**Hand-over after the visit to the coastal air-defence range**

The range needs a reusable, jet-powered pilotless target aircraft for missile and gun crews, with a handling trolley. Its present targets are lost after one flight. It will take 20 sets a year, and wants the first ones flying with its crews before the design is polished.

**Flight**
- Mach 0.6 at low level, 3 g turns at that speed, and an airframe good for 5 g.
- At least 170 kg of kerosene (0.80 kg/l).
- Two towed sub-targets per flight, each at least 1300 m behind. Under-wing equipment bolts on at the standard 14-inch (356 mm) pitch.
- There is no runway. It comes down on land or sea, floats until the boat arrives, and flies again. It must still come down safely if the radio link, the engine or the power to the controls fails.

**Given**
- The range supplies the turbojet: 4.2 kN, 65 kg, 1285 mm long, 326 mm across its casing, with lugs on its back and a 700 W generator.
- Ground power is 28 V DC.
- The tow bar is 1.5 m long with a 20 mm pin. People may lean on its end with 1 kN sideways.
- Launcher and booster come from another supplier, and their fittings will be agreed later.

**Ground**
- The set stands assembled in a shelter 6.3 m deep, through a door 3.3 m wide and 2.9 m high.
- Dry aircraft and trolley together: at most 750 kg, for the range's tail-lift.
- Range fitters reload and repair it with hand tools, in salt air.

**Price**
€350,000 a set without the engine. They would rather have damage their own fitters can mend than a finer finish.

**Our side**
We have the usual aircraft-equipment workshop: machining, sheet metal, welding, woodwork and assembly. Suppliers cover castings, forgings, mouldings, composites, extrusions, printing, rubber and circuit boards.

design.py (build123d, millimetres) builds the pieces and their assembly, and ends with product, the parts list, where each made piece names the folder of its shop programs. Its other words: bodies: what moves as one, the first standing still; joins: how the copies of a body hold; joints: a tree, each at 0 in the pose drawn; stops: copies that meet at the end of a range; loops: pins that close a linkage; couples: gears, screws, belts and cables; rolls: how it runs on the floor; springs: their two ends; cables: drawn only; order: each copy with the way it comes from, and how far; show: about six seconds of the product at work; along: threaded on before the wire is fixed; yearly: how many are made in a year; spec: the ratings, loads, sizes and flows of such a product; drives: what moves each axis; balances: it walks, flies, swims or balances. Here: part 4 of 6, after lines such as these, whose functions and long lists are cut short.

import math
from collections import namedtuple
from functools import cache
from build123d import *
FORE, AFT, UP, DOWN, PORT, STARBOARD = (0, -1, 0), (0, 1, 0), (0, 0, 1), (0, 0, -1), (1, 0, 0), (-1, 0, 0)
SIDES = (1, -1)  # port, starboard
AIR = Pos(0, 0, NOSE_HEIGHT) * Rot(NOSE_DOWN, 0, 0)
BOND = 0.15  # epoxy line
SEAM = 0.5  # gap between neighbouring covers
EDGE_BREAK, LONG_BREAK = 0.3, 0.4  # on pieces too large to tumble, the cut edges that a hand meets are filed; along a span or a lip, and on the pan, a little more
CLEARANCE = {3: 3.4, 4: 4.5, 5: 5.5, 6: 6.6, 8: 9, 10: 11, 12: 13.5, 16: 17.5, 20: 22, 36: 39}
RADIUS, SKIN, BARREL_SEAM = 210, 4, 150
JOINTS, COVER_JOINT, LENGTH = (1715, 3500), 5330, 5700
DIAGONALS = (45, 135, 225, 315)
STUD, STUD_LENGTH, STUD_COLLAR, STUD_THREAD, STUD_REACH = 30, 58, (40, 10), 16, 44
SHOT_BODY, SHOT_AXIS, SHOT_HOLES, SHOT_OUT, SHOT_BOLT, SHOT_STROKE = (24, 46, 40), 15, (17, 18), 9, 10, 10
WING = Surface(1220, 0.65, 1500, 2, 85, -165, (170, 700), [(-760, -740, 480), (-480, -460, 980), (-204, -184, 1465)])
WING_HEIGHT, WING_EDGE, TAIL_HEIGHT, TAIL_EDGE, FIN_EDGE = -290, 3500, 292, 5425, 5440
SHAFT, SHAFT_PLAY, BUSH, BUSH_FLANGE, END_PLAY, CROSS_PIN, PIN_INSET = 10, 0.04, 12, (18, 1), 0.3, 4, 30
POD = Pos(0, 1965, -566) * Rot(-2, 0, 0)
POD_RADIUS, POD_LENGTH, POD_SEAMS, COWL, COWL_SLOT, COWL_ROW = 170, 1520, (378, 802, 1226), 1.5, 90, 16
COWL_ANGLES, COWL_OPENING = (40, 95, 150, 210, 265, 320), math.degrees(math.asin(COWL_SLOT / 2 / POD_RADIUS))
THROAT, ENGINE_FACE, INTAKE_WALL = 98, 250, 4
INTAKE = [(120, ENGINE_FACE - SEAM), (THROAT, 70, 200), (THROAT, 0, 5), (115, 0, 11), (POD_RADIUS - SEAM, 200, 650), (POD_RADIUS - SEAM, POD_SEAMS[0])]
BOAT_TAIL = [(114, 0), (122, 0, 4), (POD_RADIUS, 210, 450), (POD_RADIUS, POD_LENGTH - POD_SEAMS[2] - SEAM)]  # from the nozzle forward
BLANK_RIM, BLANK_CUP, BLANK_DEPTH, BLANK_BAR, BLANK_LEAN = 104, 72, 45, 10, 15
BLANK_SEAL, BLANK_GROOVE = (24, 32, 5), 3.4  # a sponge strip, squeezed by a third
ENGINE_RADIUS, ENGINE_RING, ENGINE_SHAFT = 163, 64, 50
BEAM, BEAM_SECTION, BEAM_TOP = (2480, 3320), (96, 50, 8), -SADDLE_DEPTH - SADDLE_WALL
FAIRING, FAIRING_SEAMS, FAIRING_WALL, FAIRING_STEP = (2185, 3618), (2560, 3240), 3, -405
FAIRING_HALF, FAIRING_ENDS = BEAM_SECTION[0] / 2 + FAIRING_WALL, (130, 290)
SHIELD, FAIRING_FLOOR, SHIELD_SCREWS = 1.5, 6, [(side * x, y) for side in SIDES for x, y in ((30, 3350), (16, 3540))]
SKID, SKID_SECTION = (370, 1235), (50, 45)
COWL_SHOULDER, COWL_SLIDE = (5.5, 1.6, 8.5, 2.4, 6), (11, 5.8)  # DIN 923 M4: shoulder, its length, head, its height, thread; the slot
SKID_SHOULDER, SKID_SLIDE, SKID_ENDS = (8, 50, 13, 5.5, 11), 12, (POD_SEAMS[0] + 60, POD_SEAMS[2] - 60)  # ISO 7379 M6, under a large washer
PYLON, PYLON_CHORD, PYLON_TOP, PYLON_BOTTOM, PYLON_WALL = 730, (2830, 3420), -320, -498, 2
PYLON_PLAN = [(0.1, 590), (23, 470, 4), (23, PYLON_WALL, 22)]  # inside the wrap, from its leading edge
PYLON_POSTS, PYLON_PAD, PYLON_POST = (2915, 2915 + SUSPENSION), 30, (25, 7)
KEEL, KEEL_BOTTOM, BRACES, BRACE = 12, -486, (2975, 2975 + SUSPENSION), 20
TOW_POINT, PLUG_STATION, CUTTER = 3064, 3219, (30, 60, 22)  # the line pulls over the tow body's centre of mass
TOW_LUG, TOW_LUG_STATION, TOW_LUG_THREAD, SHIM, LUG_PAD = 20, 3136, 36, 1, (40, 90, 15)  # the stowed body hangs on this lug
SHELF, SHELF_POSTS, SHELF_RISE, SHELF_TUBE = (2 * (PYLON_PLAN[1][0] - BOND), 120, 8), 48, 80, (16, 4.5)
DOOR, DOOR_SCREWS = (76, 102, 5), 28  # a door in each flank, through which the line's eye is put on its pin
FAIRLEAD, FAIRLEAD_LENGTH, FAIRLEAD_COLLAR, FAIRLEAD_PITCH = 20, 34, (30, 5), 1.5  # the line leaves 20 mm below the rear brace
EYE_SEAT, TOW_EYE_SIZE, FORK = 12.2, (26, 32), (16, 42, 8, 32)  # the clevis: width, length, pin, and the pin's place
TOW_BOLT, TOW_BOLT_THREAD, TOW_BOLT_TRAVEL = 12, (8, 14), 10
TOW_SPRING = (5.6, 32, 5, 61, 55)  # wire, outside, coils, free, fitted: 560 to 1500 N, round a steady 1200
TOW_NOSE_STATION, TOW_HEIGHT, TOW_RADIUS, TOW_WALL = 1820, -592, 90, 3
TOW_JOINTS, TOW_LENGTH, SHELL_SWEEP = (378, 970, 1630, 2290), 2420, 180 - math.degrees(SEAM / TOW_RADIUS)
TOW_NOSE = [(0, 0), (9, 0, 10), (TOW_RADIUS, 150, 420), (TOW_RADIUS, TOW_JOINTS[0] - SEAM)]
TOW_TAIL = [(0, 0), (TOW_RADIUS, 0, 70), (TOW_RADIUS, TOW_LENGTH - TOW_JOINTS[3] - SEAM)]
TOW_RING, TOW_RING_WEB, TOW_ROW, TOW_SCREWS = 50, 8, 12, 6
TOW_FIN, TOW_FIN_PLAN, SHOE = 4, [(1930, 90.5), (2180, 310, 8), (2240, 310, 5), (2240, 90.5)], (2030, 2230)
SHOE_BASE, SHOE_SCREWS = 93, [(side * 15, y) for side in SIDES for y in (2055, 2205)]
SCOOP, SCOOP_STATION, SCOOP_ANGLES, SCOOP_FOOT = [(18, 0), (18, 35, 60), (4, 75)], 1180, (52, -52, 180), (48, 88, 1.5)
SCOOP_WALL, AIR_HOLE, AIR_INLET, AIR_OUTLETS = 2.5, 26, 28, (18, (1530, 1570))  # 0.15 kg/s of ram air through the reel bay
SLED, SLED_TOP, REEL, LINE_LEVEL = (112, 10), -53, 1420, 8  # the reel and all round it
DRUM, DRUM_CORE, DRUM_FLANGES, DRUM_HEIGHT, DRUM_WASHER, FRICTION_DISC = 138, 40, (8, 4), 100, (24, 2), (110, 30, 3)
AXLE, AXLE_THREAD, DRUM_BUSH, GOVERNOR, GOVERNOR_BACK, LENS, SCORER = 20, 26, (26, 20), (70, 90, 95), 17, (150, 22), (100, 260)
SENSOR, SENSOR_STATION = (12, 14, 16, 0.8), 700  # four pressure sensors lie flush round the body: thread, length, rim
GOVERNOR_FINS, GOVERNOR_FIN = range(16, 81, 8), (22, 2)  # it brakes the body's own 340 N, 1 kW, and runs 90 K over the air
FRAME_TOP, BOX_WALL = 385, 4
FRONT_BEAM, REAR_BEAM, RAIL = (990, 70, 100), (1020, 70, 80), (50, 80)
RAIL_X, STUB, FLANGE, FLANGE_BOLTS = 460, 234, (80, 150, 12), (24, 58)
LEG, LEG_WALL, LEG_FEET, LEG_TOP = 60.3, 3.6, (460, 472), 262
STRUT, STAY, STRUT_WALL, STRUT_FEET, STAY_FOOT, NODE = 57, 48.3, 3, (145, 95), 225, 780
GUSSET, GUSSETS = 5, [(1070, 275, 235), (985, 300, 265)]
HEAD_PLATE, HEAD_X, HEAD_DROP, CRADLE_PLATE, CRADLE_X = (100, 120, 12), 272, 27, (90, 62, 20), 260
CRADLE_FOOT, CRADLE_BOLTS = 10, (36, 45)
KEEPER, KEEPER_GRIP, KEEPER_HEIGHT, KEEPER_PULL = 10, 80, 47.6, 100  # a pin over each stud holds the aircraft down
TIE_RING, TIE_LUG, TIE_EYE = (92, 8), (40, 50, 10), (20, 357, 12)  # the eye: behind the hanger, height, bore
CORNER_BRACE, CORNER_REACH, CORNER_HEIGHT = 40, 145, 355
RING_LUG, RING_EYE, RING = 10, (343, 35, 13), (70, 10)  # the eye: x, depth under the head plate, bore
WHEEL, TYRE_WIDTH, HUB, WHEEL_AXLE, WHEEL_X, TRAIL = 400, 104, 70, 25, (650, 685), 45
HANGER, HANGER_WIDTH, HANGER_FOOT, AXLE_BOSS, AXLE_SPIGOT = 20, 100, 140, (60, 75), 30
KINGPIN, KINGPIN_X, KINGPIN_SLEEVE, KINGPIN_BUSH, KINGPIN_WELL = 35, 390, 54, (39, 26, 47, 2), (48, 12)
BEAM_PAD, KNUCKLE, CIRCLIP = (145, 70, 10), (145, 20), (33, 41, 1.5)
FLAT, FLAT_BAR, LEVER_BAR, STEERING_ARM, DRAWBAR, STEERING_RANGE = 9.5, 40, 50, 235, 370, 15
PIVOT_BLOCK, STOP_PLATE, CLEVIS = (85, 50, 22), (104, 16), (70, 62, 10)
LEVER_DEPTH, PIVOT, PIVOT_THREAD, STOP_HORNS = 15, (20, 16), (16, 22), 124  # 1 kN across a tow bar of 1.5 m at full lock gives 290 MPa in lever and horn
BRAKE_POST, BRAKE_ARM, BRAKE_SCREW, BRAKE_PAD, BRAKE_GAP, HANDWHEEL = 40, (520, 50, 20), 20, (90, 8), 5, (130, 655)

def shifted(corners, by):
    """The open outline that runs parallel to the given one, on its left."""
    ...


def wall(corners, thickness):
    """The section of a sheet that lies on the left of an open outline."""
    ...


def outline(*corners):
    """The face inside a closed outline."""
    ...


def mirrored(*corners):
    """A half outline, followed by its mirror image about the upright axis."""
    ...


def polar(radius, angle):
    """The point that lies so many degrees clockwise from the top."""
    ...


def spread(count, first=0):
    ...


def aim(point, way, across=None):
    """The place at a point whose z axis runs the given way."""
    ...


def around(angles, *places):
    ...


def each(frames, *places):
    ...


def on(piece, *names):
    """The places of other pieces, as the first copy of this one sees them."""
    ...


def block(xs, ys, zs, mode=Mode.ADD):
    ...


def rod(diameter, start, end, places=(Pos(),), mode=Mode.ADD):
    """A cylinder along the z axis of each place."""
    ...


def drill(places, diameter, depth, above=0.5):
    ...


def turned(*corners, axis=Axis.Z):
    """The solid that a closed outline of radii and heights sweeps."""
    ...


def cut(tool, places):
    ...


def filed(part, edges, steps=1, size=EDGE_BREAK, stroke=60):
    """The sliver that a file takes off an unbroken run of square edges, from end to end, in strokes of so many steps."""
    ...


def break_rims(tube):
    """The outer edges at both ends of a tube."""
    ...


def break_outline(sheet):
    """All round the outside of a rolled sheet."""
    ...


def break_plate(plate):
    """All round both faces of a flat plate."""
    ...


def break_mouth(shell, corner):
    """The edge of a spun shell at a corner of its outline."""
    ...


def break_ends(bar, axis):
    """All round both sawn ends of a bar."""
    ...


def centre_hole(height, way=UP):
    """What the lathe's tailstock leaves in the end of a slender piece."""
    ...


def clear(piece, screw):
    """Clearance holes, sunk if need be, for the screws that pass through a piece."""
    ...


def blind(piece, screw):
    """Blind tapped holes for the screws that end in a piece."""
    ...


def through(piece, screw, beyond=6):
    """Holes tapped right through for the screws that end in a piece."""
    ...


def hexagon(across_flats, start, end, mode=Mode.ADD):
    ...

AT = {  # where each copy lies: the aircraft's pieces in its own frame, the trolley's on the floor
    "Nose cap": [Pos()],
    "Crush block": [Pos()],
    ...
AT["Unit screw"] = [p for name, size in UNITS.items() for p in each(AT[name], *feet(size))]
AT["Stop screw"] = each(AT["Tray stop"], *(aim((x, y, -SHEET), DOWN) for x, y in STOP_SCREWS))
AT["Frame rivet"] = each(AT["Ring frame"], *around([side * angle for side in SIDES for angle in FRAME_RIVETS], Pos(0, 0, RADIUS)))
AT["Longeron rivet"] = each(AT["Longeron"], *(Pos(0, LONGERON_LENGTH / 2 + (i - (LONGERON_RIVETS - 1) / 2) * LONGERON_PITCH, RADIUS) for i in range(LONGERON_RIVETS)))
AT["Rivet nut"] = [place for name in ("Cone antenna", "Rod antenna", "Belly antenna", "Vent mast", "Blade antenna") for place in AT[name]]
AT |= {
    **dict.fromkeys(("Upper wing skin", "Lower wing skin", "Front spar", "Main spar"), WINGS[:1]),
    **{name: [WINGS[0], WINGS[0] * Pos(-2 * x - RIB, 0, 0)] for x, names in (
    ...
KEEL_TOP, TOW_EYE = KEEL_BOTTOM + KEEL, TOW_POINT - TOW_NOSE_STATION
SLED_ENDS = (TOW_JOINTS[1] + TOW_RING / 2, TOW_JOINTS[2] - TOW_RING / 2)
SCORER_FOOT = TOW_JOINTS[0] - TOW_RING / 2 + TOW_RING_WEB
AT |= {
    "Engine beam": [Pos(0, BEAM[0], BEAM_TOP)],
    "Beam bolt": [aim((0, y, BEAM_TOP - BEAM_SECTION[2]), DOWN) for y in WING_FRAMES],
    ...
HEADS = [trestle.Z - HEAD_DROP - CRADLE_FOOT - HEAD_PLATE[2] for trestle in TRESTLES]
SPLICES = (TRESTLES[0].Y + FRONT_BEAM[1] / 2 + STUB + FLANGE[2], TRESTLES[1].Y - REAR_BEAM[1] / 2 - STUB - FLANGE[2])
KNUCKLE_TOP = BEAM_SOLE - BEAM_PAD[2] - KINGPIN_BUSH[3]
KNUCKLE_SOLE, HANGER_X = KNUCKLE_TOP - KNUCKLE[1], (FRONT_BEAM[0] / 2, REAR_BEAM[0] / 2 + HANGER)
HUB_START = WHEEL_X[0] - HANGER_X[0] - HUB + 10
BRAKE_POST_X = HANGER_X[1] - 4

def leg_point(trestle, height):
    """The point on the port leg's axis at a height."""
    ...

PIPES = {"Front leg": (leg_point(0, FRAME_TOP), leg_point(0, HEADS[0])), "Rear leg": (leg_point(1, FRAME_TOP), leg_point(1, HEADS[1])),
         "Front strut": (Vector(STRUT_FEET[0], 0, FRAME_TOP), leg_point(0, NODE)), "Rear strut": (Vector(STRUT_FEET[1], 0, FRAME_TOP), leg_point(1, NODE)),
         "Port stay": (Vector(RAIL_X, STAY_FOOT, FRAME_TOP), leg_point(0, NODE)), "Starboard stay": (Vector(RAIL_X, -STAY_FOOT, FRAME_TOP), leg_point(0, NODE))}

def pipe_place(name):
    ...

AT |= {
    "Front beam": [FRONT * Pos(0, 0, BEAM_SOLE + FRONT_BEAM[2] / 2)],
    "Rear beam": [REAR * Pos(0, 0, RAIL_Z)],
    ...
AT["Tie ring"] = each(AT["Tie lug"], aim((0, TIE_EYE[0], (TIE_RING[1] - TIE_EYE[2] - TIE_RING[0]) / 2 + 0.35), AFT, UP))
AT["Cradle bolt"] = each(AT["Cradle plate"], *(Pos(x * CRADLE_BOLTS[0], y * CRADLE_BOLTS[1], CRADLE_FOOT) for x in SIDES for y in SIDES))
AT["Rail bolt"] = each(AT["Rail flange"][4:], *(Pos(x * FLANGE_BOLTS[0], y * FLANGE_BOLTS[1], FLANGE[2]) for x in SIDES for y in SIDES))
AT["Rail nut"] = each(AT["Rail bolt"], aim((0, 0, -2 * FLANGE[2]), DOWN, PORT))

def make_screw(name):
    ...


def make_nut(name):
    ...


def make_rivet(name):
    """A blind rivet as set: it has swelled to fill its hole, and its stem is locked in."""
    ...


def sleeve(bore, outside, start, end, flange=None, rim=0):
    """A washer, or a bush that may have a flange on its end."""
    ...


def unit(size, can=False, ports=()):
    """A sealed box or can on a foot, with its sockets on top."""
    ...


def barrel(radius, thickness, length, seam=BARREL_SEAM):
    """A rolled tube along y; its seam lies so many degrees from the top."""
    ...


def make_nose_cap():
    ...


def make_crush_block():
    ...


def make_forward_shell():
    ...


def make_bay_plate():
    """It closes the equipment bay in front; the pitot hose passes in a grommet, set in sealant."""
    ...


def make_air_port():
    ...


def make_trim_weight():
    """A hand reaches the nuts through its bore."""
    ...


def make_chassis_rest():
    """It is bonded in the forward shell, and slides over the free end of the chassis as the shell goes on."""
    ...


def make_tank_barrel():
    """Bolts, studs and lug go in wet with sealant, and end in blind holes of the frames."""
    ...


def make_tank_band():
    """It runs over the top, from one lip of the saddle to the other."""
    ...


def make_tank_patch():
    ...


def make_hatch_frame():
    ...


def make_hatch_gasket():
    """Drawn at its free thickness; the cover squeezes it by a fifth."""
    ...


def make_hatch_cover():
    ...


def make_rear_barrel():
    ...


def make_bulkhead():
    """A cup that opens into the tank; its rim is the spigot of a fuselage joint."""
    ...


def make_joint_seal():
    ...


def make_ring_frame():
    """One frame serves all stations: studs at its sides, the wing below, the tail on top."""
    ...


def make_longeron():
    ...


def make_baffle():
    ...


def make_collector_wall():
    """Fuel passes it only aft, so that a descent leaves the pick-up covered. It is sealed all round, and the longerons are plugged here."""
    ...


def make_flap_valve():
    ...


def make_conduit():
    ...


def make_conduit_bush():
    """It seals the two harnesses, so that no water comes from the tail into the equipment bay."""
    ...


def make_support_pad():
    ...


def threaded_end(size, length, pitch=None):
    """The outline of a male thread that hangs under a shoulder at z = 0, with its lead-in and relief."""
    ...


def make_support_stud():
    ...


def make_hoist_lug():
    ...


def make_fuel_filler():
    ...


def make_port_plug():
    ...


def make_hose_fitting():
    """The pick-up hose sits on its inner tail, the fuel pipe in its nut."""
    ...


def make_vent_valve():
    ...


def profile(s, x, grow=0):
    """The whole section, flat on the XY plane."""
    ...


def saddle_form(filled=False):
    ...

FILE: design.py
@cache
def make_engine_rotor():
    shaft_radius, collar = ENGINE_SHAFT / 2, ENGINE_RING / 2
    with BuildPart() as rotor:
        add(turned((0, 225), (10, 225, 8), (collar + 8, 299.9), (shaft_radius, 299.9), (shaft_radius, 340.1), (collar, 340.1), (60, 380), (85, 600), (collar, 640),
                   (collar, 1130), (90, 1150), (90, 1200), (collar, 1289.9), (shaft_radius, 1289.9), (shaft_radius, 1335), (0, 1335), axis=Axis.Y))
        for station, reach in ((400, 117), (460, 117), (520, 117), (580, 117), (1175, 136)):  # four compressor stages and the turbine
            with Locations(*around(spread(9), Pos(0, station, 0) * Rot(0, 0, 35))):
                Box(3, 30, reach, align=(Align.CENTER, Align.CENTER, Align.MIN))
    return rotor.part


@cache
def make_intake_cowl():
    with BuildPart() as cowl:
        revolve(wall(INTAKE, INTAKE_WALL), Axis.Y)
        clear("Intake cowl", "Intake screw")
    return cowl.part


@cache
def make_intake_blank():
    plug, floor, (first, last, _) = THROAT - 0.4, THROAT - BLANK_GROOVE, BLANK_SEAL
    with BuildPart() as blank:
        add(turned((0, 24), (BLANK_CUP, 24, 4), (BLANK_CUP, -5, 2), (BLANK_RIM, -5, 3), (BLANK_RIM, 0), (plug, 0), (plug, first - 1), (floor, first - 1), (floor, last + 1),
                   (plug, last + 1), (plug, BLANK_DEPTH - 3), (plug - 2, BLANK_DEPTH), (plug - 6, BLANK_DEPTH), (plug - 6, -1), (BLANK_CUP + 4, -1), (BLANK_CUP + 4, 28),
                   (0, 28), axis=Axis.Y))
        with BuildSketch():
            with Locations((0, 11)):
                SlotOverall(30, BLANK_BAR, rotation=90)
        extrude(amount=BLANK_CUP + 1, both=True)
    return blank.part


@cache
def make_blank_seal():
    floor, (first, last, thickness) = THROAT - BLANK_GROOVE, BLANK_SEAL
    return turned((floor, first), (floor + thickness, first), (floor + thickness, last), (floor, last), axis=Axis.Y)


def cowl(name, start, end, slides):
    """A rolled wrap, open along the top where the engine's lugs rise into the pylon."""
    with BuildPart() as wrap:
        with Locations((0, start + SEAM, 0)):
            add(barrel(POD_RADIUS, COWL, end - start - SEAM, 0))
        with BuildSketch(Plane.XZ):
            add(outline((0, 0), *(polar(2 * POD_RADIUS, side * COWL_OPENING) for side in SIDES)))
        extrude(amount=POD_LENGTH, dir=AFT, mode=Mode.SUBTRACT)
        break_outline(wrap)
        clear(name, "Cowl screw")
        clear(name, "Skid screw")
        drill(on(name, "Skid slide screw"), SKID_SLIDE, SKID_SHOULDER[1])
        for angle in COWL_ANGLES:
            with BuildSketch(Plane(Rot(0, angle, 0) * Pos(0, slides, POD_RADIUS))):
                SlotOverall(*COWL_SLIDE, rotation=90)
            extrude(amount=2 * COWL, both=True, mode=Mode.SUBTRACT)
    return wrap.part


@cache
def make_middle_cowl():
    return cowl("Middle cowl", *POD_SEAMS[:2], POD_SEAMS[0] + COWL_ROW)


@cache
def make_rear_cowl():
    return cowl("Rear cowl", *POD_SEAMS[1:], POD_SEAMS[2] - COWL_ROW)


@cache
def make_boat_tail():
    with BuildPart() as cone:
        revolve(wall(BOAT_TAIL, COWL), Axis.Y)
        for corner in (BOAT_TAIL[0], shifted(BOAT_TAIL, COWL)[0], BOAT_TAIL[-1]):
            break_mouth(cone, corner)
        clear("Boat tail", "Cowl screw")
    return cone.part


@cache
def make_skid():
    width, height = SKID_SECTION
    sole = -POD_RADIUS - height
    with BuildPart() as skid:
        with BuildSketch(Plane.XZ):
            with Locations((0, sole)):
                RectangleRounded(width, 2 * height, 3, align=(Align.CENTER, Align.MIN))
            Circle(POD_RADIUS, mode=Mode.SUBTRACT)
            Rectangle(width, 2 * POD_RADIUS - 10, mode=Mode.SUBTRACT)
            with Locations(*((side * 14, sole + height / 2) for side in SIDES)):
                RectangleRounded(13, height - 8, 2, mode=Mode.SUBTRACT)
        extrude(amount=POD_LENGTH, dir=AFT)
        with BuildSketch(Plane.YZ):  # both ends are sawn at 45 degrees
            add(outline((SKID[0], -POD_RADIUS + 5), (SKID[0] + height + 5, sole), (SKID[1] - height - 5, sole), (SKID[1], -POD_RADIUS + 5)))
        extrude(amount=width, both=True, mode=Mode.INTERSECT)
        sawn = skid.faces().filter_by(GeomType.PLANE).filter_by(lambda f: abs(f.normal_at().Y) > 0.5)
        add([filed(skid.part, [edge]) for edge in sawn.edges().filter_by(GeomType.LINE).filter_by(lambda e: e.length > height)], mode=Mode.SUBTRACT)
        clear("Skid", "Skid screw")
        drill(on("Skid", "Skid washer"), SKID_SLIDE, 2 * height)
    return skid.part


def fairing_plan(inset=0):
    """The engine pylon seen from above."""
    nose, tail = FAIRING[0] + FAIRING_ENDS[0], FAIRING[1] - FAIRING_ENDS[1]
    half = FAIRING_HALF - inset
    with BuildSketch() as plan:
        add(outline(*mirrored((half, nose), (half, tail))))
        for station, reach in zip((nose, tail), FAIRING_ENDS):
            with Locations((0, station)):
                Ellipse(reach - inset, half, rotation=90)
    return plan.sketch


def fairing_end(name, stations, floor):
    """A wall that hangs from the saddle at one end of the engine pylon."""
    with BuildPart() as fairing:
        extrude(Pos(0, 0, floor) * fairing_plan(), -RADIUS - floor, UP)
        extrude(Pos(0, 0, floor) * fairing_plan(FAIRING_WALL), -RADIUS - floor, UP, mode=Mode.SUBTRACT)
        block((-RADIUS, RADIUS), stations, (floor, 0), Mode.INTERSECT)
        cut(saddle_form(True), [Pos(0, 0, -SEAM)])
        clear(name, "Fairing screw")
    return fairing.part


@cache
def make_pylon_nose_fairing():
    with BuildPart() as fairing:
        add(fairing_end("Pylon nose fairing", (FAIRING[0] - 1, FAIRING_SEAMS[0]), POD.position.Z + THROAT))
        cut(turned((0, 0), *INTAKE[3:5], (INTAKE[-1][0], POD_LENGTH), (0, POD_LENGTH), axis=Axis.Y), [Pos(0, 0, 3 * SEAM) * POD])
    return fairing.part


@cache
def make_pylon_tail_fairing():
    with BuildPart() as fairing:
        add(fairing_end("Pylon tail fairing", (FAIRING_SEAMS[1], FAIRING[1] + 1), FAIRING_STEP))
        with BuildSketch(Plane.XY.offset(FAIRING_STEP)):  # the floor that takes the heat shield
            add(fairing_plan(1))
            with Locations((0, BEAM[1] + 10)):
                Rectangle(RADIUS, LENGTH, align=(Align.CENTER, Align.MAX), mode=Mode.SUBTRACT)
        extrude(amount=FAIRING_FLOOR)
        clear("Pylon tail fairing", "Shield screw")
    return fairing.part


def pylon_panel(name, side):
    """A flat side of the engine pylon; its lower edge follows the cowls."""
    rise = math.sqrt(POD_RADIUS**2 - (FAIRING_HALF - FAIRING_WALL) ** 2) + 2 * SEAM
    origin, way = (POD * Pos(0, 0, rise)).position, Plane(POD).y_dir
    length = FAIRING_SEAMS[1] - FAIRING_SEAMS[0] - SEAM
    lower = [(y, origin.Z + way.Z / way.Y * (y + FAIRING_SEAMS[0] - origin.Y) - BEAM_TOP) for y in (length, SEAM)]
    with BuildPart() as panel:
        with BuildSketch(Plane.YZ):
            add(outline((SEAM, 0), (length, 0), *lower))
        extrude(amount=-side * FAIRING_WALL)
        clear(name, "Fairing screw")
    return panel.part


@cache
def make_port_pylon_panel():
    return pylon_panel("Port pylon panel", 1)


@cache
def make_starboard_pylon_panel():
    return pylon_panel("Starboard pylon panel", -1)


@cache
def folded_shield():
    """The heat shield lies under the pylon's overhang and is bent down to close the pylon."""
    fore, half = FAIRING_SEAMS[1], FAIRING_HALF
    with BuildPart() as shield:
        extrude(Plane.YZ.offset(-half) * wall([(FAIRING[1], FAIRING_STEP), (fore, FAIRING_STEP, 2 * SHIELD), (fore, FAIRING_STEP - 32)], SHIELD), 2 * half, PORT)
        extrude(Pos(0, 0, FAIRING_STEP) * fairing_plan(), 50, DOWN, mode=Mode.INTERSECT)
        clear("Heat shield", "Shield screw")
    return shield.part


@cache
def make_heat_shield():
    """Its cut edges are broken all round."""
    with BuildPart() as shield:
        add(folded_shield())
        flats = shield.faces().filter_by(Axis.Z).sort_by(SortBy.AREA)[-2:] + shield.faces().filter_by(Axis.Y).sort_by(SortBy.AREA)[-2:]
        bend = shield.faces().filter_by(GeomType.CYLINDER)
        folds = [edge for edge in bend.edges() if edge in flats.edges()]
        rim = [edge for edge in (flats + bend).edges() if edge not in folds and not edge.is_closed]
        chamfer(rim, EDGE_BREAK)
    return shield.part


# ---- Tow pylons


@cache
def folded_wrap():
    with BuildPart() as wrap:
        extrude(wall(mirrored(*PYLON_PLAN), PYLON_WALL), WING_HEIGHT - PYLON_BOTTOM, UP)
        with BuildSketch(Plane.YZ):
            with Locations((WING_EDGE - PYLON_CHORD[0], WING_HEIGHT - PYLON_BOTTOM)):
                add(profile(WING, PYLON - 26, WING.skin + SEAM))
        extrude(amount=50, both=True, mode=Mode.SUBTRACT)
        with Locations(*(Pos(side * 17, y - PYLON_CHORD[0]) * Rot(0, 0, side * lean) for y, lean in zip(BRACES, (0, 11)) for side in SIDES)):
            Box(24, BRACE + 2, 2 * (KEEL_BOTTOM - PYLON_BOTTOM + SEAM), mode=Mode.SUBTRACT)  # notches for the braces, square to the sheet
        with BuildSketch(Plane(on("Pylon wrap", "Pylon door")[0])):
            RectangleRounded(*DOOR)
        extrude(amount=2 * SHELF[0], both=True, mode=Mode.SUBTRACT)
    return wrap.part


@cache
def make_pylon_wrap():
    """The door openings, the lower edge and the trailing edge are broken."""
    with BuildPart() as wrap:
        add(folded_wrap())
        flanks = wrap.faces().filter_by(Axis.X).filter_by(lambda f: abs(f.center().X) > PYLON_PLAN[1][0] + PYLON_WALL / 2)
        chamfer([edge for flank in flanks for edge in flank.inner_wires().edges()], EDGE_BREAK)
        chamfer(wrap.edges().group_by(Axis.Z)[0].filter_by(lambda e: e.length > 2 * BRACE), EDGE_BREAK)
        add([filed(wrap.part, [edge], size=LONG_BREAK) for edge in wrap.edges().filter_by(Axis.Z).sort_by(Axis.Y)[-4:]], mode=Mode.SUBTRACT)
    return wrap.part


@cache
def make_pylon_door():
    with BuildPart() as door:
        with BuildSketch():
            RectangleRounded(DOOR[0] - 2 * SEAM, DOOR[1] - 2 * SEAM, DOOR[2] - SEAM)
        extrude(amount=PYLON_WALL)
        clear("Pylon door", "Door screw")
    return door.part


@cache
def make_pylon_keel():
    with BuildPart() as keel:
        with BuildSketch():
            add(outline(*shifted(mirrored((3.2, 574), *PYLON_PLAN[1:]), -BOND)))
        extrude(amount=KEEL)
        clear("Pylon keel", "Pylon bolt")
        clear("Pylon keel", "Brace screw")
        through("Pylon keel", "Cutter screw")
        through("Pylon keel", "Shelf screw")
        through("Pylon keel", "Latch screw", KEEL)
        blind("Pylon keel", "Door screw")
        drill([Pos(0, TOW_POINT - PYLON_CHORD[0], KEEL)], FAIRLEAD, KEEL)  # M20 x 1.5
        drill([Pos(0, TOW_LUG_STATION - PYLON_CHORD[0], KEEL)], TOW_LUG + 3, KEEL)  # room for the body to drop plumb
        drill(on("Pylon keel", "Pylon socket"), 12, KEEL)  # M12 x 1
    return keel.part


@cache
def make_fairlead():
    """It reaches down into the stowed body, and carries a ceramic eye in its tip."""
    bore, radius, (collar, height) = EYE_SEAT / 2, FAIRLEAD / 2, FAIRLEAD_COLLAR
    with BuildPart() as tube:
        add(turned((bore, 0.5 - KEEL), *threaded_end(FAIRLEAD, KEEL - 0.5, FAIRLEAD_PITCH)[1:], (collar / 2, 0), (collar / 2, height), (radius, height),
                   (radius, FAIRLEAD_LENGTH - 1), (radius - 1, FAIRLEAD_LENGTH), (bore, FAIRLEAD_LENGTH)))
        rod(5.5, -collar, collar, [aim((0, 0, 2 * height), AFT)], Mode.SUBTRACT)  # for a tommy bar
    return tube.part


@cache
def make_pylon_post():
    return sleeve(PYLON_POST[0] - 2 * PYLON_POST[1], PYLON_POST[0], 0, PYLON_TOP - KEEL_TOP)


@cache
def make_sway_brace():
    with BuildPart() as brace:
        with BuildSketch(Plane.XZ):
            add(outline(*mirrored((30, 0, 10), (64, -28, 5), (55, -42))))
            with Locations((0, TOW_HEIGHT - KEEL_BOTTOM)):
                Circle(TOW_RADIUS, mode=Mode.SUBTRACT)
        extrude(amount=BRACE / 2, both=True)
        blind("Sway brace", "Brace screw")
    return brace.part


@cache
def make_wire_cutter():
    with BuildPart() as cutter:
        Box(*CUTTER, align=(Align.CENTER, Align.CENTER, Align.MIN))
        fillet(cutter.edges().filter_by(Axis.Z), 4)
        drill([Pos(0, 0, CUTTER[2])], 4, CUTTER[2])
        clear("Wire cutter", "Cutter screw")
    return cutter.part


@cache
def make_shelf_post():
    return sleeve(SHELF_TUBE[0] - 2 * SHELF_TUBE[1], SHELF_TUBE[0], 0, SHELF_RISE)


@cache
def make_shelf():
    with BuildPart() as shelf:
        with BuildSketch():
            RectangleRounded(*SHELF[:2], 8)
        extrude(amount=-SHELF[2])
        drill([Pos()], TOW_BOLT + 0.2, SHELF[2])
        clear("Shelf", "Shelf screw")
        blind("Shelf", "Door screw")
    return shelf.part


@cache
def make_tow_bolt():
    """The line pulls it down against its spring until the shoulder meets the shelf."""
    top, (size, length), head = TOW_SPRING[4], TOW_BOLT_THREAD, TOW_SPRING[1] / 2 + 1
    with BuildPart() as bolt:
        add(turned(*((r, z - SHELF[2]) for r, z in threaded_end(size, length)), (TOW_BOLT / 2, -SHELF[2]), (TOW_BOLT / 2, TOW_BOLT_TRAVEL), (9, TOW_BOLT_TRAVEL),
                   (9, top), (head, top), (head, top + 5), (head - 1, top + 6), (0, top + 6)))
        centre_hole(-SHELF[2] - length, DOWN)
    return bolt.part


@cache
def make_tow_clevis():
    """The line's spliced eye lies on its pin."""
    width, length, pin, reach = FORK
    with BuildPart() as fork:
        rod(width - 2, 0, 12)
        block((-width / 2, width / 2), (-width / 2, width / 2), (12, length))
        block((-pin / 2, pin / 2), (-width, width), (width, length), Mode.SUBTRACT)
        rod(TOW_BOLT_THREAD[0], 0, width, mode=Mode.SUBTRACT)
        rod(pin, -width / 2 - 2, width / 2 + 2, [aim((0, 0, reach), PORT)])
    return fork.part


@cache
def make_tow_spring():
    wire, outside, _, _, fitted = TOW_SPRING
    return sleeve(outside - 2 * wire, outside, 0, fitted)


@cache
def make_pull_apart(height):
    return turned((0, -8), (6, -8), (6, 0), (11, 0), (11, height), (0, height))


# ---- Tow bodies


def tow_cap(name, corners):
    with BuildPart() as cap:
        revolve(wall(corners, TOW_WALL), Axis.Y)
        clear(name, "Tow screw")
    return cap.part


@cache
def make_tow_nose():
    return tow_cap("Tow nose", TOW_NOSE)


@cache
def make_tow_tail_cap():
    return tow_cap("Tow tail cap", TOW_TAIL)

@cache
def make_tow_front_tube():
    with BuildPart() as tube:
        add(barrel(TOW_RADIUS, TOW_WALL, TOW_JOINTS[1] - TOW_JOINTS[0]))
        break_rims(tube)
        drill([aim((0, SCORER_FOOT + SCORER[1] - TOW_JOINTS[0] + 20, -TOW_RADIUS), DOWN)], 9, 2 * TOW_WALL)  # lets water out
        drill(on("Tow front tube", "Scoring sensor")[:len(DIAGONALS)], SENSOR[0], 2 * TOW_WALL)  # M12 x 1
    return tube.part


@cache
def make_tow_rear_tube():
    with BuildPart() as tube:
        add(barrel(TOW_RADIUS, TOW_WALL, TOW_JOINTS[3] - TOW_JOINTS[2]))
        break_rims(tube)
        through("Tow rear tube", "Shoe screw")
    return tube.part


def tow_shell(name):
    """Half of the reel bay."""
    with BuildPart() as shell:
        with BuildSketch(Plane.XZ):
            Circle(TOW_RADIUS)
            Circle(TOW_RADIUS - TOW_WALL, mode=Mode.SUBTRACT)
            with Locations((0, SEAM / 2)):
                Rectangle(RADIUS, RADIUS, align=(Align.CENTER, Align.MAX), mode=Mode.SUBTRACT)
        extrude(amount=TOW_JOINTS[2] - TOW_JOINTS[1] - 2 * SEAM, dir=AFT)
        break_outline(shell)
        clear(name, "Tow screw")
        drill(each(on(name, "Air scoop"), Pos(0, AIR_INLET, TOW_RADIUS)), AIR_HOLE, 3 * TOW_WALL)
    return shell.part


@cache
def make_tow_upper_shell():
    with BuildPart() as shell:
        add(tow_shell("Tow upper shell"))
        drill(on("Tow upper shell", "Tow plug"), 12, 2 * TOW_WALL)  # M12 x 1
        drill(on("Tow upper shell", "Tow eye"), TOW_EYE_SIZE[1] + 0.3, 3 * TOW_WALL)
        drill(on("Tow upper shell", "Lug shim"), CLEARANCE[12], 2 * TOW_WALL)
    return shell.part


@cache
def make_lug_pad():
    """It spreads the lug's pull under the upper shell."""
    (width, length, depth), inside = LUG_PAD, TOW_RADIUS - TOW_WALL
    with BuildPart() as pad:
        with BuildSketch(Plane.XZ):
            with Locations((0, inside)):
                RectangleRounded(width, 2 * depth, 2)
            Circle(inside, mode=Mode.INTERSECT)
        extrude(amount=length / 2, both=True)
        drill([Pos(0, 0, inside)], CLEARANCE[12], depth)
    return pad.part


@cache
def make_lug_shim():
    """It is peeled until the latch enters the lug with the body up in its braces."""
    return sleeve(12.5, TOW_LUG, 0, SHIM)


@cache
def make_tow_lug():
    radius, eye = TOW_LUG / 2, KEEL_TOP + SHOT_AXIS - TOW_HEIGHT - TOW_RADIUS - SHIM
    with BuildPart() as lug:
        add(turned(*threaded_end(12, TOW_LUG_THREAD), (radius, 0), (radius, eye + 9), (radius - 3, eye + 12), (0, eye + 12)))
        rod(SHOT_BOLT + 0.6, -TOW_LUG, TOW_LUG, [aim((0, 0, eye), AFT)], Mode.SUBTRACT)
    return lug.part


@cache
def make_tow_lower_shell():
    angle, stations = AIR_OUTLETS
    with BuildPart() as shell:
        add(tow_shell("Tow lower shell"))
        drill(around((angle, -angle), *(Pos(0, y - TOW_JOINTS[1] - SEAM, TOW_RADIUS) for y in stations)), AIR_HOLE, 3 * TOW_WALL)
        chamfer(shell.faces().sort_by(SortBy.AREA)[-1].inner_wires().sort_by(SortBy.LENGTH)[-5:].edges(), EDGE_BREAK)  # the five air holes
    return shell.part


@cache
def make_air_scoop():
    """A hood over a hole in the reel bay; it turns ram air on to the governor."""
    (width, length, thickness), seat, end = SCOOP_FOOT, TOW_RADIUS + BOND, SCOOP[-1][1]
    axis, crown = [aim((0, 0, 0), AFT, DOWN)], [Pos(0, 0, TOW_RADIUS - 2)]
    with BuildPart() as scoop:
        with BuildSketch():
            with Locations((0, length / 2)):
                RectangleRounded(width, length, 6)
        extrude(amount=2 * TOW_RADIUS)
        rod(2 * (seat + thickness), -length, 2 * length, axis, Mode.INTERSECT)
        with Locations(*crown):
            add(turned((0, 0), *SCOOP, (0, end + 4), axis=Axis.Y))
        cut(turned((0, 0), *shifted(SCOOP, SCOOP_WALL), (0, end), axis=Axis.Y), crown)
        rod(2 * seat, -length, 2 * length, axis, Mode.SUBTRACT)
    return scoop.part


@cache
def make_tow_ring():
    """Its open end is bonded into a tube; a cap or the reel bay's shells are screwed to the other."""
    radius, edge = TOW_RADIUS - TOW_WALL - 0.1, TOW_RING / 2
    web = edge - TOW_RING_WEB
    with BuildPart() as ring:
        add(turned((5.5, edge), (radius - 1, edge), (radius, edge - 1), (radius, 1 - edge), (radius - 1, -edge), (radius - 9, -edge), (radius - 9, web), (5.5, web), axis=Axis.Y))
        through("Tow ring", "Tow screw")
        drill([aim((side * 32, edge, SLED_TOP - SLED[1] / 2), AFT) for side in SIDES], CLEARANCE[5], TOW_RING_WEB)
        drill([aim((0, edge, 62), AFT)], 18, TOW_RING_WEB)  # for the cables
    return ring.part


@cache
def make_tow_fin():
    with BuildPart() as fin:
        with BuildSketch(Plane.YZ):
            add(outline(*((y - SHOE[0], *rest) for y, *rest in TOW_FIN_PLAN)))
            add(outline((-1, 0), (SHOE[1] - SHOE[0] + 1, 0), (SHOE[1] - SHOE[0] + 1, SHOE_BASE + BOND), (-1, SHOE_BASE + BOND)), mode=Mode.SUBTRACT)
        extrude(amount=TOW_FIN / 2, both=True)
        break_plate(fin)
    return fin.part


@cache
def make_tow_fin_shoe():
    slot = TOW_FIN / 2 + 0.1
    with BuildPart() as shoe:
        with BuildSketch(Plane.XZ):
            add(outline(*mirrored((slot, SHOE_BASE), (slot, SHOE_BASE + 20, 0.5), (slot + 4, SHOE_BASE + 20, 2), (slot + 4, SHOE_BASE, 2), (22, SHOE_BASE, 1.5), (22, 80))))
            Circle(TOW_RADIUS, mode=Mode.SUBTRACT)
        extrude(amount=SHOE[1] - SHOE[0], dir=AFT)
        clear("Tow fin shoe", "Shoe screw")
    return shoe.part


@cache
def make_radar_lens():
    """Its stud passes through the first ring into the scoring unit."""
    diameter, stud = LENS
    with BuildPart() as lens:
        rod(60, 0, 20)
        rod(10, -stud, 0)
        with Locations((0, 0, diameter / 2 + 5)):
            Sphere(diameter / 2)
    return lens.part


@cache
def make_scoring_unit():
    return turned((0, 15), (5, 15), (5, 0), (SCORER[0] / 2, 0, 3), (SCORER[0] / 2, SCORER[1], 6), (0, SCORER[1]))


@cache
def make_scoring_sensor():
    size, length, rim, height = SENSOR
    return turned((0, -length), (size / 2, -length), (size / 2, 0), (rim / 2, 0), (rim / 2 - 1, height), (0, height))


@cache
def make_reel_sled():
    with BuildPart() as sled:
        with BuildSketch():
            add(outline(*mirrored(*((SLED[0] / 2, y - REEL) for y in SLED_ENDS))))
            with Locations((0, -325)):
                SlotOverall(130, 60, rotation=90, mode=Mode.SUBTRACT)
        extrude(amount=-SLED[1])
        drill([Pos()], 12.5, SLED[1])
        blind("Reel sled", "Sled screw")
        through("Reel sled", "Governor screw")
    return sled.part


@cache
def make_drum_axle():
    radius, top = AXLE / 2 - 0.02, FRICTION_DISC[2] + DRUM_HEIGHT + END_PLAY
    with BuildPart() as axle:
        add(turned(*threaded_end(12, AXLE_THREAD), (radius, 0), (radius, top - 1), (radius - 1, top), (0, top)))
        blind("Drum axle", "Hub screw")
        rod(5.5, -AXLE, AXLE, [aim((0, 0, top / 2), AFT)], Mode.SUBTRACT)  # for a tommy bar
    return axle.part


@cache
def make_friction_disc():
    return sleeve(FRICTION_DISC[1], FRICTION_DISC[0], 0, FRICTION_DISC[2])


@cache
def make_drum():
    rim, core, bore, top = DRUM / 2, DRUM_CORE / 2, DRUM_BUSH[0] / 2, DRUM_HEIGHT - DRUM_FLANGES[1]
    with BuildPart() as drum:
        add(turned((bore, 0), (rim, 0), (rim, DRUM_FLANGES[0]), (core, DRUM_FLANGES[0]), (core, top), (rim, top), (rim, DRUM_HEIGHT), (bore, DRUM_HEIGHT)))
        drill([Pos(core + 3, 0, DRUM_HEIGHT)], 2.5, DRUM_FLANGES[1])  # the line's end is made fast here, behind twenty turns that are bonded to the core
    return drum.part


@cache
def make_tow_line():
    return sleeve(DRUM_CORE, DRUM - 2, DRUM_FLANGES[0] + 0.2, DRUM_HEIGHT - DRUM_FLANGES[1] - 0.2)


@cache
def make_drum_bush():
    return sleeve(AXLE, DRUM_BUSH[0], 0, DRUM_BUSH[1])


@cache
def make_drum_washer():
    return sleeve(8.4, DRUM_WASHER[0], 0, DRUM_WASHER[1])


@cache
def make_governor():
    """The line comes in at the back, is wrapped round a braked capstan and leaves at the top."""
    level = Pos(0, -GOVERNOR_BACK, LINE_LEVEL - SLED_TOP)
    with BuildPart() as case:
        add(unit(GOVERNOR, ports=[(0, -GOVERNOR_BACK)]))
        with Locations(*((0, 0, z) for z in GOVERNOR_FINS)):
            Box(GOVERNOR[0] + 2 * GOVERNOR_FIN[0], GOVERNOR[1] - 8, GOVERNOR_FIN[1])
        rod(4.4, -3, GOVERNOR[2], [level], Mode.SUBTRACT)
        rod(4, 0, GOVERNOR[1], [level * aim((0, 0, 0), AFT)], Mode.SUBTRACT)
    return case.part


@cache
def make_wire_eye():
    return turned((2, -8, 3), (6, -8), (6, 0), (8, 0), (8, 2), (2, 2, 5))


@cache
def make_tow_eye():
    bore, outside = (size / 2 for size in TOW_EYE_SIZE)
    return turned((bore, -8, 2), (outside, -8), (outside, 0), (outside + 3, 0), (outside + 3, 2), (bore, 2, 4))


# ---- Trolley


def box_tube(width, height, start, end, plane=Plane.XY):
    with BuildPart() as tube:
        with BuildSketch(plane.offset(start)):
            RectangleRounded(width, height, 2 * BOX_WALL)
            RectangleRounded(width - 2 * BOX_WALL, height - 2 * BOX_WALL, BOX_WALL, mode=Mode.SUBTRACT)
        extrude(amount=end - start)
    return tube.part


@cache
def make_front_beam():
    length, width, height = FRONT_BEAM
    with BuildPart() as beam:
        add(box_tube(width, height, -length / 2, length / 2, Plane.YZ))
        break_ends(beam, Axis.X)
        drill([Pos(side * KINGPIN_X, 0, height / 2) for side in SIDES], KINGPIN_SLEEVE, height)
        drill([aim((0, 0, -height / 2), DOWN)], CLEARANCE[PIVOT_THREAD[0]], BOX_WALL)  # room for the pivot screw's tip
    return beam.part


@cache
def make_rear_beam():
    length, width, height = REAR_BEAM
    return box_tube(width, height, -length / 2, length / 2, Plane.YZ)


@cache
def make_beam_cap():
    with BuildPart() as cap:
        with BuildSketch(Plane.YZ):
            RectangleRounded(FRONT_BEAM[1] - 3, FRONT_BEAM[2] - 3, 1.5 * BOX_WALL)
            with Locations((0, 12 - FRONT_BEAM[2] / 2)):
                Circle(2.75, mode=Mode.SUBTRACT)  # vent and drain
        extrude(amount=GUSSET)
    return cap.part


@cache
def make_rail_stub():
    return box_tube(*RAIL, 0, STUB)


@cache
def make_rail():
    return box_tube(*RAIL, 0, SPLICES[1] - SPLICES[0] - 2 * FLANGE[2])


@cache
def make_rail_flange():
    with BuildPart() as flange:
        with BuildSketch():
            RectangleRounded(*FLANGE[:2], 5)
            with GridLocations(2 * FLANGE_BOLTS[0], 2 * FLANGE_BOLTS[1], 2, 2):
                Circle(CLEARANCE[10] / 2 + 0.5, mode=Mode.SUBTRACT)
            Circle(7.5, mode=Mode.SUBTRACT)  # vent
        extrude(amount=FLANGE[2])
    return flange.part


def copes(name):
    """The pipes that a pipe's head is cut to fit: their axes as it sees them, and the hole saws."""
    others = {"Front strut": ["Front leg"], "Rear strut": ["Rear leg"]}.get(name, ["Front leg", "Front strut"] if "stay" in name else [])
    return [(pipe_place(name).inverse() * aim(PIPES[name][1], PIPES[other][1] - PIPES[other][0]), (LEG if "leg" in other else STRUT) + 0.4) for other in others]


def pipe(name, diameter, thickness):
    """A leg or brace, mitred to stand on the frame."""
    foot, head = PIPES[name]
    home = pipe_place(name).inverse()
    with BuildPart() as tube:
        add(sleeve(diameter - 2 * thickness, diameter, -diameter, (head - foot).length + (0 if copes(name) else diameter)))
        split(bisect_by=Plane(home * Pos(foot)))
        if not copes(name):
            split(bisect_by=Plane(home * Pos(head)), keep=Keep.BOTTOM)
        for axis, saw in copes(name):
            rod(saw, -200, 60, [axis], Mode.SUBTRACT)
        drill([aim((diameter / 2, 0, 70), PORT)], 4.5, 2 * thickness)  # vent and drain
    return tube.part


@cache
def make_front_leg():
    return pipe("Front leg", LEG, LEG_WALL)


@cache
def make_rear_leg():
    return pipe("Rear leg", LEG, LEG_WALL)


@cache
def make_front_strut():
    return pipe("Front strut", STRUT, STRUT_WALL)


@cache
def make_rear_strut():
    return pipe("Rear strut", STRUT, STRUT_WALL)


@cache
def make_port_stay():
    return pipe("Port stay", STAY, STRUT_WALL)


@cache
def make_starboard_stay():
    return pipe("Starboard stay", STAY, STRUT_WALL)


def shadow(name, diameter):
    """The outline of a pipe in its trestle's plane."""
    foot, head = (Vector(p.X, p.Z) for p in PIPES[name])
    way = (head - foot).normalized()
    across = Vector(UP).cross(way) * (diameter / 2 + 0.1)
    return outline(*(tuple(p)[:2] for p in (foot + across, foot - across, head + way * diameter - across, head + way * diameter + across)))


def gusset(trestle, leg, strut):
    top, upper, lower = GUSSETS[trestle]
    foot, node = PIPES[strut]
    with BuildPart() as plate:
        with BuildSketch(Plane.XZ):
            add(outline((leg_point(trestle, top).X, top), (upper, top), (lower, foot.Z + (node.Z - foot.Z) * (lower - foot.X) / (node.X - foot.X)), (node.X, node.Z)))
            add([shadow(leg, LEG), shadow(strut, STRUT)], mode=Mode.SUBTRACT)
        extrude(amount=GUSSET / 2, both=True)
        break_plate(plate)
    return plate.part


@cache
def make_front_gusset():
    return gusset(0, "Front leg", "Front strut")


@cache
def make_rear_gusset():
    return gusset(1, "Rear leg", "Rear strut")


@cache
def make_head_plate():
    with BuildPart() as plate:
        with BuildSketch():
            RectangleRounded(*HEAD_PLATE[:2], 8)
        extrude(amount=HEAD_PLATE[2])
        through("Head plate", "Cradle bolt")
    return plate.part


@cache
def make_cradle_plate():
    with BuildPart() as plate:
        with BuildSketch():
            RectangleRounded(*HEAD_PLATE[:2], 8)
        extrude(amount=CRADLE_FOOT)
        clear("Cradle plate", "Cradle bolt")
    return plate.part


@cache
def make_cradle():
    width, height, thickness = CRADLE_PLATE
    seat = STUD / 2 + 1
    with BuildPart() as cradle:
        with BuildSketch(Plane.YZ):
            add(outline(*mirrored((width / 2, 0), (KEEPER_GRIP / 2, HEAD_DROP), (KEEPER_GRIP / 2, height, 4), (seat + 3, height), (seat, height - 8),
                                  (seat, HEAD_DROP - STUD / 2, seat - 4))))
        extrude(amount=thickness / 2, both=True)
        drill(on("Cradle", "Keeper pin")[:1], KEEPER + 0.2, KEEPER_GRIP)
    return cradle.part


@cache
def make_keeper_pin():
    tip = -KEEPER_GRIP - 9.5
    with BuildPart() as pin:
        add(turned((0, tip), (KEEPER / 2 - 1.5, tip), (KEEPER / 2, tip + 1.5), (KEEPER / 2, 0), (7, 0), (7, 3), (KEEPER / 2, 3), (KEEPER / 2, 13), (0, 13)))
        with Locations(aim((0, 0, 21), AFT, UP)):
            Torus(11.5, 1)
    return pin.part


@cache
def make_corner_brace():
    length = CORNER_REACH * math.sqrt(2)
    with BuildPart() as brace:
        add(box_tube(CORNER_BRACE, CORNER_BRACE, -CORNER_BRACE, length + CORNER_BRACE))
        split(bisect_by=Plane((0, 0, 0), z_dir=(1, 0, 1)))
        split(bisect_by=Plane((0, 0, length), z_dir=(1, 0, -1)))
        drill([aim((-CORNER_BRACE / 2, 0, length / 2), STARBOARD)], 4.5, BOX_WALL)  # vent
    return brace.part


@cache
def make_tie_lug():
    """The ring goes in through the slot, which the hanger then closes."""
    (length, height, thickness), (back, _, bore) = TIE_LUG, TIE_EYE
    with BuildPart() as lug:
        with BuildSketch(Plane.YZ):
            add(outline((0, height / 2), (length, height / 2 - 7, 14), (length, 7 - height / 2, 14), (0, -height / 2)))
            with Locations((back, 0)):
                Circle(bore / 2, mode=Mode.SUBTRACT)
                Rectangle(length, bore, align=(Align.MAX, Align.CENTER), mode=Mode.SUBTRACT)
        extrude(amount=thickness / 2, both=True)
    return lug.part


@cache
def make_tie_ring():
    with BuildPart() as ring:
        Torus(TIE_RING[0] / 2, TIE_RING[1] / 2)
    return ring.part


@cache
def make_ring_lug():
    """The ring goes in through the slot, which the leg then closes."""
    x, drop, bore = RING_EYE
    with BuildPart() as lug:
        with BuildSketch(Plane.XZ):
            add(outline((LEG_TOP, 0), (x + 22, 0, 15), (x + 22, -drop - 20, 20), (LEG_TOP + 40, -95)))
            with Locations((0, -HEADS[0])):
                add(shadow("Front leg", LEG), mode=Mode.SUBTRACT)
            with Locations((x, -drop)):
                Circle(bore / 2, mode=Mode.SUBTRACT)
                Rectangle(x, bore, align=(Align.MAX, Align.CENTER), mode=Mode.SUBTRACT)
        extrude(amount=RING_LUG / 2, both=True)
    return lug.part


@cache
def make_lifting_ring():
    with BuildPart() as ring:
        Torus(RING[0] / 2, RING[1] / 2)
    return ring.part


@cache
def make_beam_pad():
    length, width, thickness = BEAM_PAD
    with BuildPart() as pad:
        block((HANGER_X[0] - KINGPIN_X - length, HANGER_X[0] - KINGPIN_X), (-width / 2 - 5, width / 2 + 5), (-thickness, 0))
        drill([Pos()], KINGPIN_SLEEVE, thickness)
    return pad.part


@cache
def make_kingpin_sleeve():
    top, bore, (well, sunk) = FRONT_BEAM[2] + BEAM_PAD[2], KINGPIN_BUSH[0] / 2, KINGPIN_WELL
    return turned((bore + 2, 0), (KINGPIN_SLEEVE / 2 - 0.12, 0), (KINGPIN_SLEEVE / 2 - 0.12, top), (well / 2, top), (well / 2, top - sunk), (bore + 2, top - sunk),
                  (bore, top - sunk - 2), (bore, 2))


@cache
def make_kingpin_bush():
    outside, length, flange, rim = KINGPIN_BUSH
    return sleeve(KINGPIN, outside, rim - length, 0, flange, rim)


@cache
def make_kingpin():
    radius, root, groove = KINGPIN / 2 - 0.03, CIRCLIP[0] / 2, AT["Kingpin circlip"][0].position.Z - KNUCKLE_TOP  # groove 33 x 1.6 to DIN 471
    return turned((0, -KNUCKLE[1] - 8), (radius - 1, -KNUCKLE[1] - 8), (radius, -KNUCKLE[1] - 7), (radius, groove - 0.05), (root, groove - 0.05),
                  (root, groove + 1.55), (radius, groove + 1.55), (radius, groove + 5), (radius - 1, groove + 6), (0, groove + 6))


@cache
def make_kingpin_circlip():
    with BuildPart() as clip:
        add(sleeve(*CIRCLIP[:2], 0, CIRCLIP[2]))
        block((-2.5, 2.5), (-CIRCLIP[1], 0), (0, CIRCLIP[2]), Mode.SUBTRACT)
    return clip.part


@cache
def make_knuckle_plate():
    outer = HANGER_X[0] - KINGPIN_X
    with BuildPart() as plate:
        with BuildSketch():
            add(outline((outer - KNUCKLE[0], -40, 5), (outer, -40), (outer, TRAIL + HANGER_WIDTH / 2), (outer - 40, TRAIL + HANGER_WIDTH / 2), (outer - KNUCKLE[0], 35, 10)))
            Circle(KINGPIN / 2 + 0.12, mode=Mode.SUBTRACT)
        extrude(amount=-KNUCKLE[1])
    return plate.part


def hanger(top):
    with BuildPart() as plate:
        with BuildSketch(Plane.YZ):
            add(outline(*mirrored((HANGER_WIDTH / 2, top - WHEEL / 2), (HANGER_WIDTH / 2, HANGER_FOOT - WHEEL / 2, 12))))
            Circle(AXLE_SPIGOT / 2 + 0.15, mode=Mode.SUBTRACT)
        extrude(amount=HANGER / 2, both=True)
    return plate.part


@cache
def make_knuckle_hanger():
    return hanger(KNUCKLE_SOLE)


@cache
def make_rear_hanger():
    return hanger(FRAME_TOP)


@cache
def make_stub_axle():
    (boss, length), journal, shoulder = AXLE_BOSS, WHEEL_AXLE / 2 - 0.01, HUB_START + HUB - 1
    end = [(10, shoulder), (10, shoulder + 3.5), *((r, shoulder + 3.5 - z) for r, z in reversed(threaded_end(20, 28.5)))]
    with BuildPart() as axle:
        add(turned((0, -HANGER - 12), (AXLE_SPIGOT / 2 - 1, -HANGER - 12), (AXLE_SPIGOT / 2, -HANGER - 11), (AXLE_SPIGOT / 2, 0), (boss / 2, 0), (boss / 2, length - 1),
                   (boss / 2 - 1, length), (17, length), (17, HUB_START), (journal, HUB_START), (journal, shoulder), *end))
        centre_hole(end[-1][1])
    return axle.part


@cache
def make_wheel_bearing():
    """The inner races of a wheel's two ball bearings, with their spacer."""
    return turned((WHEEL_AXLE / 2, 0), (18, 0), (18, 4), (20, 4), (20, HUB - 4), (18, HUB - 4), (18, HUB), (WHEEL_AXLE / 2, HUB))


@cache
def make_wheel_rim():
    middle = HUB - 10
    with BuildPart() as rim:
        add(turned((18.1, 1), (32, 1), (32, middle - 16), (60, middle - 10), (60, middle - 3), (96, middle - 3), (96, middle - 36), (112, middle - 42), (112, middle - 38),
                   (101, middle - 32), (101, middle + 32), (112, middle + 38), (112, middle + 42), (96, middle + 36), (90, middle + 4), (32, middle + 4), (32, HUB - 1),
                   (18.1, HUB - 1), (18.1, HUB - 3.9), (20.1, HUB - 3.9), (20.1, 3.9), (18.1, 3.9)))
        rod(15, middle, middle + 12, [Pos(*polar(62, angle)) for angle in spread(4, 45)])  # the bolts that join its halves
    return rim.part


@cache
def make_tyre():
    middle, half, tread = HUB - 10, TYRE_WIDTH / 2, WHEEL / 2
    side = [(101, 32), (112, 38), (116, half - 8), (150, half + 2, 60), (tread - 5, half - 8, 8), (tread - 5, half - 16)]
    with BuildPart() as tyre:
        add(turned(*((r, middle - z, *rest) for r, z, *rest in side), *((r, middle + z, *rest) for r, z, *rest in reversed(side))))
        add([zigzag_rib(middle + offset, tread - 8, tread - fall) for offset, fall in ((-26, 1), (-9, 0), (9, 0), (26, 1))], clean=False)
    return tyre.part


def zigzag_rib(middle, inner, outer, teeth=36):
    corners = [[Vector(*polar(radius, 180 * i / teeth), middle + side * 6.5 + 3 * (-1) ** i) for radius, side in ((inner, -1), (outer, -1), (outer, 1), (inner, 1))]
               for i in range(2 * teeth)]
    faces = []
    for near, far in zip(corners, corners[1:] + corners[:1]):
        faces += [Face(Wire.make_polygon([near[k - 1], near[k], far[k], far[k - 1]])) for k in (0, 2)]
        faces += [Face(Wire.make_polygon(triangle)) for k in (1, 3) for triangle in ((near[k - 1], near[k], far[k]), (near[k - 1], far[k], far[k - 1]))]
    return Solid(Shell(faces)).fix()


@cache
def make_axle_washer():
    return sleeve(21, 37, 0, 3)


@cache
def make_steering_arm():
    with BuildPart() as arm:
        block((-FLAT_BAR / 2, FLAT_BAR / 2), (-FLAT_BAR / 2, STEERING_ARM - 40), (0, FLAT))
        drill([Pos(0, 0, FLAT)], 8, FLAT)
    return arm.part


@cache
def make_track_rod():
    with BuildPart() as bar:
        block((-KINGPIN_X - FLAT_BAR / 2, KINGPIN_X + FLAT_BAR / 2), (-FLAT_BAR / 2, FLAT_BAR / 2), (0, FLAT))
        break_ends(bar, Axis.X)
        drill([Pos(x, 0, FLAT) for x in (-KINGPIN_X, 0, KINGPIN_X)], 10.2, FLAT)
    return bar.part


@cache
def make_steering_lever():
    with BuildPart() as lever:
        block((-LEVER_BAR / 2, LEVER_BAR / 2), (-DRAWBAR - CLEVIS[0] / 2, LEVER_BAR / 2), (FLAT - LEVER_DEPTH, FLAT))
        break_ends(lever, Axis.Y)
        drill([Pos(0, 0, FLAT)], PIVOT[0] + 0.2, LEVER_DEPTH)
        drill([Pos(0, -STEERING_ARM, FLAT)], 8, LEVER_DEPTH)
    return lever.part


@cache
def make_pivot_block():
    with BuildPart() as pivot:
        Box(*PIVOT_BLOCK, align=(Align.CENTER, Align.CENTER, Align.MAX))
        drill([Pos()], PIVOT_THREAD[0], PIVOT_BLOCK[2])
    return pivot.part


@cache
def make_stop_plate():
    """The steering lever swings between its two horns."""
    (width, thickness), swing, sole = STOP_PLATE, math.radians(STEERING_RANGE), FLAT - LEVER_DEPTH - 3
    half = (FRONT_BEAM[1] / 2 + thickness) * math.tan(swing) + LEVER_BAR / 2 / math.cos(swing)
    with BuildPart() as plate:
        with BuildSketch(Plane.XZ):
            add(outline(*mirrored((width / 2, 100, 3), (width / 2, 40), (STOP_HORNS / 2, 25), (STOP_HORNS / 2, sole, 3), (half, sole), (half, FLAT + 3))))
        extrude(amount=thickness)
    return plate.part


@cache
def make_clevis_cheek():
    length, height, thickness = CLEVIS
    with BuildPart() as cheek:
        with BuildSketch(Plane.YZ):
            add(outline(*mirrored((length / 2, 0), (length / 2 - 8, height, 22))))
            with Locations((0, height - 25)):
                Circle(10.5, mode=Mode.SUBTRACT)  # for the tow bar's pin of 20 mm
        extrude(amount=thickness / 2, both=True)
    return cheek.part


@cache
def make_shoulder_screw():
    with BuildPart() as screw:
        add(turned((0, -13), (4, -13), (4, -2.8), (3.1, -2.8), (3.1, 0), (5, 0), (5, 10), (8, 10), (8, 17), (0, 17)))
        hexagon(5, 13, 17, Mode.SUBTRACT)
    return screw.part


@cache
def make_pivot_screw():
    (shoulder, grip), (size, length) = PIVOT, PIVOT_THREAD
    with BuildPart() as screw:
        add(turned(*threaded_end(size, length), (shoulder / 2, 0), (shoulder / 2, grip), (15, grip), (15, grip + 14), (0, grip + 14)))
        hexagon(10, grip + 6, grip + 14, Mode.SUBTRACT)
    return screw.part


@cache
def make_brake_post():
    return box_tube(BRAKE_POST, BRAKE_POST, 0, BRAKE_ARM[0] - FRAME_TOP)


@cache
def make_brake_arm():
    _, width, thickness = BRAKE_ARM
    with BuildPart() as arm:
        block((BRAKE_POST_X - WHEEL_X[1] - width / 2, 30), (-width / 2, width / 2), (0, thickness))
        drill([Pos(0, 0, thickness)], BRAKE_SCREW, thickness)
    return arm.part


@cache
def make_brake_pad():
    with BuildPart() as pad:
        rod(BRAKE_PAD[0], 0, BRAKE_PAD[1])
    return pad.part


@cache
def make_brake_screw():
    radius, top = BRAKE_SCREW / 2, HANDWHEEL[1] - WHEEL - BRAKE_GAP - BRAKE_PAD[1]
    with BuildPart() as screw:
        add(turned((0, 0), (radius, 0), (radius, top - 27), (radius - 2, top - 25), (7, top - 25), (7, top - 1), (6, top), (0, top)))
        rod(CROSS_PIN, -3 * radius, 0, on("Brake screw", "Handwheel pin", "Brake pin")[::2], Mode.SUBTRACT)
        centre_hole(top)
    return screw.part


@cache
def make_handwheel():
    rim = HANDWHEEL[0] / 2
    with BuildPart() as wheel:
        add(turned((7.03, -25), (14, -25), (14, -5), (rim - 15, -5), (rim - 15, -9, 3), (rim, -9, 7), (rim, 7, 7), (rim - 15, 7, 3), (rim - 15, 2), (7.03, 2)))
        drill([Pos(*polar(32, angle), 2) for angle in spread(4, 45)], 32, 8)
        rod(CROSS_PIN, -35, 5, on("Handwheel", "Handwheel pin")[:1], Mode.SUBTRACT)
    return wheel.part


if __name__ == "__main__":
    assembly = Compound(children=[
        *[AIR * place * make_nose_cap() for place in AT["Nose cap"]],  # Nose cap
        *[AIR * place * make_crush_block() for place in AT["Crush block"]],  # Crush block
        *[AIR * place * make_forward_shell() for place in AT["Forward shell"]],  # Forward shell
        *[AIR * place * make_screw("Nose screw") for place in AT["Nose screw"]],  # Nose screw
        *[AIR * place * make_trim_weight() for place in AT["Trim weight"]],  # Trim weight
        *[AIR * place * make_screw("Trim bolt") for place in AT["Trim bolt"]],  # Trim bolt
        *[AIR * place * make_nut("Trim nut") for place in AT["Trim nut"]],  # Trim nut
        *[AIR * place * make_chassis_rest() for place in AT["Chassis rest"]],  # Chassis rest
        *[AIR * place * make_bay_plate() for place in AT["Bay plate"]],  # Bay plate
        *[AIR * place * make_air_port() for place in AT["Air port"]],  # Air port
        *[AIR * place * make_tank_barrel() for place in AT["Tank barrel"]],  # Tank barrel
        *[AIR * place * make_tank_band() for place in AT["Tank band"]],  # Tank band
        *[AIR * place * make_tank_patch() for place in AT["Tank patch"]],  # Tank patch
        *[AIR * place * make_rear_barrel() for place in AT["Rear barrel"]],  # Rear barrel
        *[AIR * place * make_hatch_frame() for place in AT["Hatch frame"]],  # Hatch frame
        *[AIR * place * make_hatch_gasket() for place in AT["Hatch gasket"]],  # Hatch gasket
        *[AIR * place * make_hatch_cover() for place in AT["Hatch cover"]],  # Hatch cover
        *[AIR * place * make_screw("Hatch screw") for place in AT["Hatch screw"]],  # Hatch screw
        *[AIR * place * make_bulkhead() for place in AT["Bulkhead"]],  # Bulkhead
        *[AIR * place * make_joint_seal() for place in AT["Joint seal"]],  # Joint seal
        *[AIR * place * make_screw("Joint screw") for place in AT["Joint screw"]],  # Joint screw
        *[AIR * place * make_ring_frame() for place in AT["Ring frame"]],  # Ring frame
        *[AIR * place * make_longeron() for place in AT["Longeron"]],  # Longeron
        *[AIR * place * make_rivet("Frame rivet") for place in AT["Frame rivet"]],  # Frame rivet
        *[AIR * place * make_rivet("Longeron rivet") for place in AT["Longeron rivet"]],  # Longeron rivet
        *[AIR * place * make_baffle() for place in AT["Baffle"]],  # Baffle
        *[AIR * place * make_collector_wall() for place in AT["Collector wall"]],  # Collector wall
        *[AIR * place * make_flap_valve() for place in AT["Flap valve"]],  # Flap valve

        *[AIR * place * make_conduit() for place in AT["Conduit"]],  # Conduit
        *[AIR * place * make_conduit_bush() for place in AT["Conduit bush"]],  # Conduit bush
        *[AIR * place * make_port_plug() for place in AT["Port plug"]],  # Port plug
        *[AIR * place * make_vent_valve() for place in AT["Vent valve"]],  # Vent valve
        *[AIR * place * make_hose_fitting() for place in AT["Hose fitting"]],  # Hose fitting
        *[AIR * place * make_fuel_filler() for place in AT["Fuel filler"]],  # Fuel filler
        *[AIR * place * make_hoist_lug() for place in AT["Hoist lug"]],  # Hoist lug
        *[AIR * place * make_support_pad() for place in AT["Support pad"]],  # Support pad
        *[AIR * place * make_support_stud() for place in AT["Support stud"]],  # Support stud
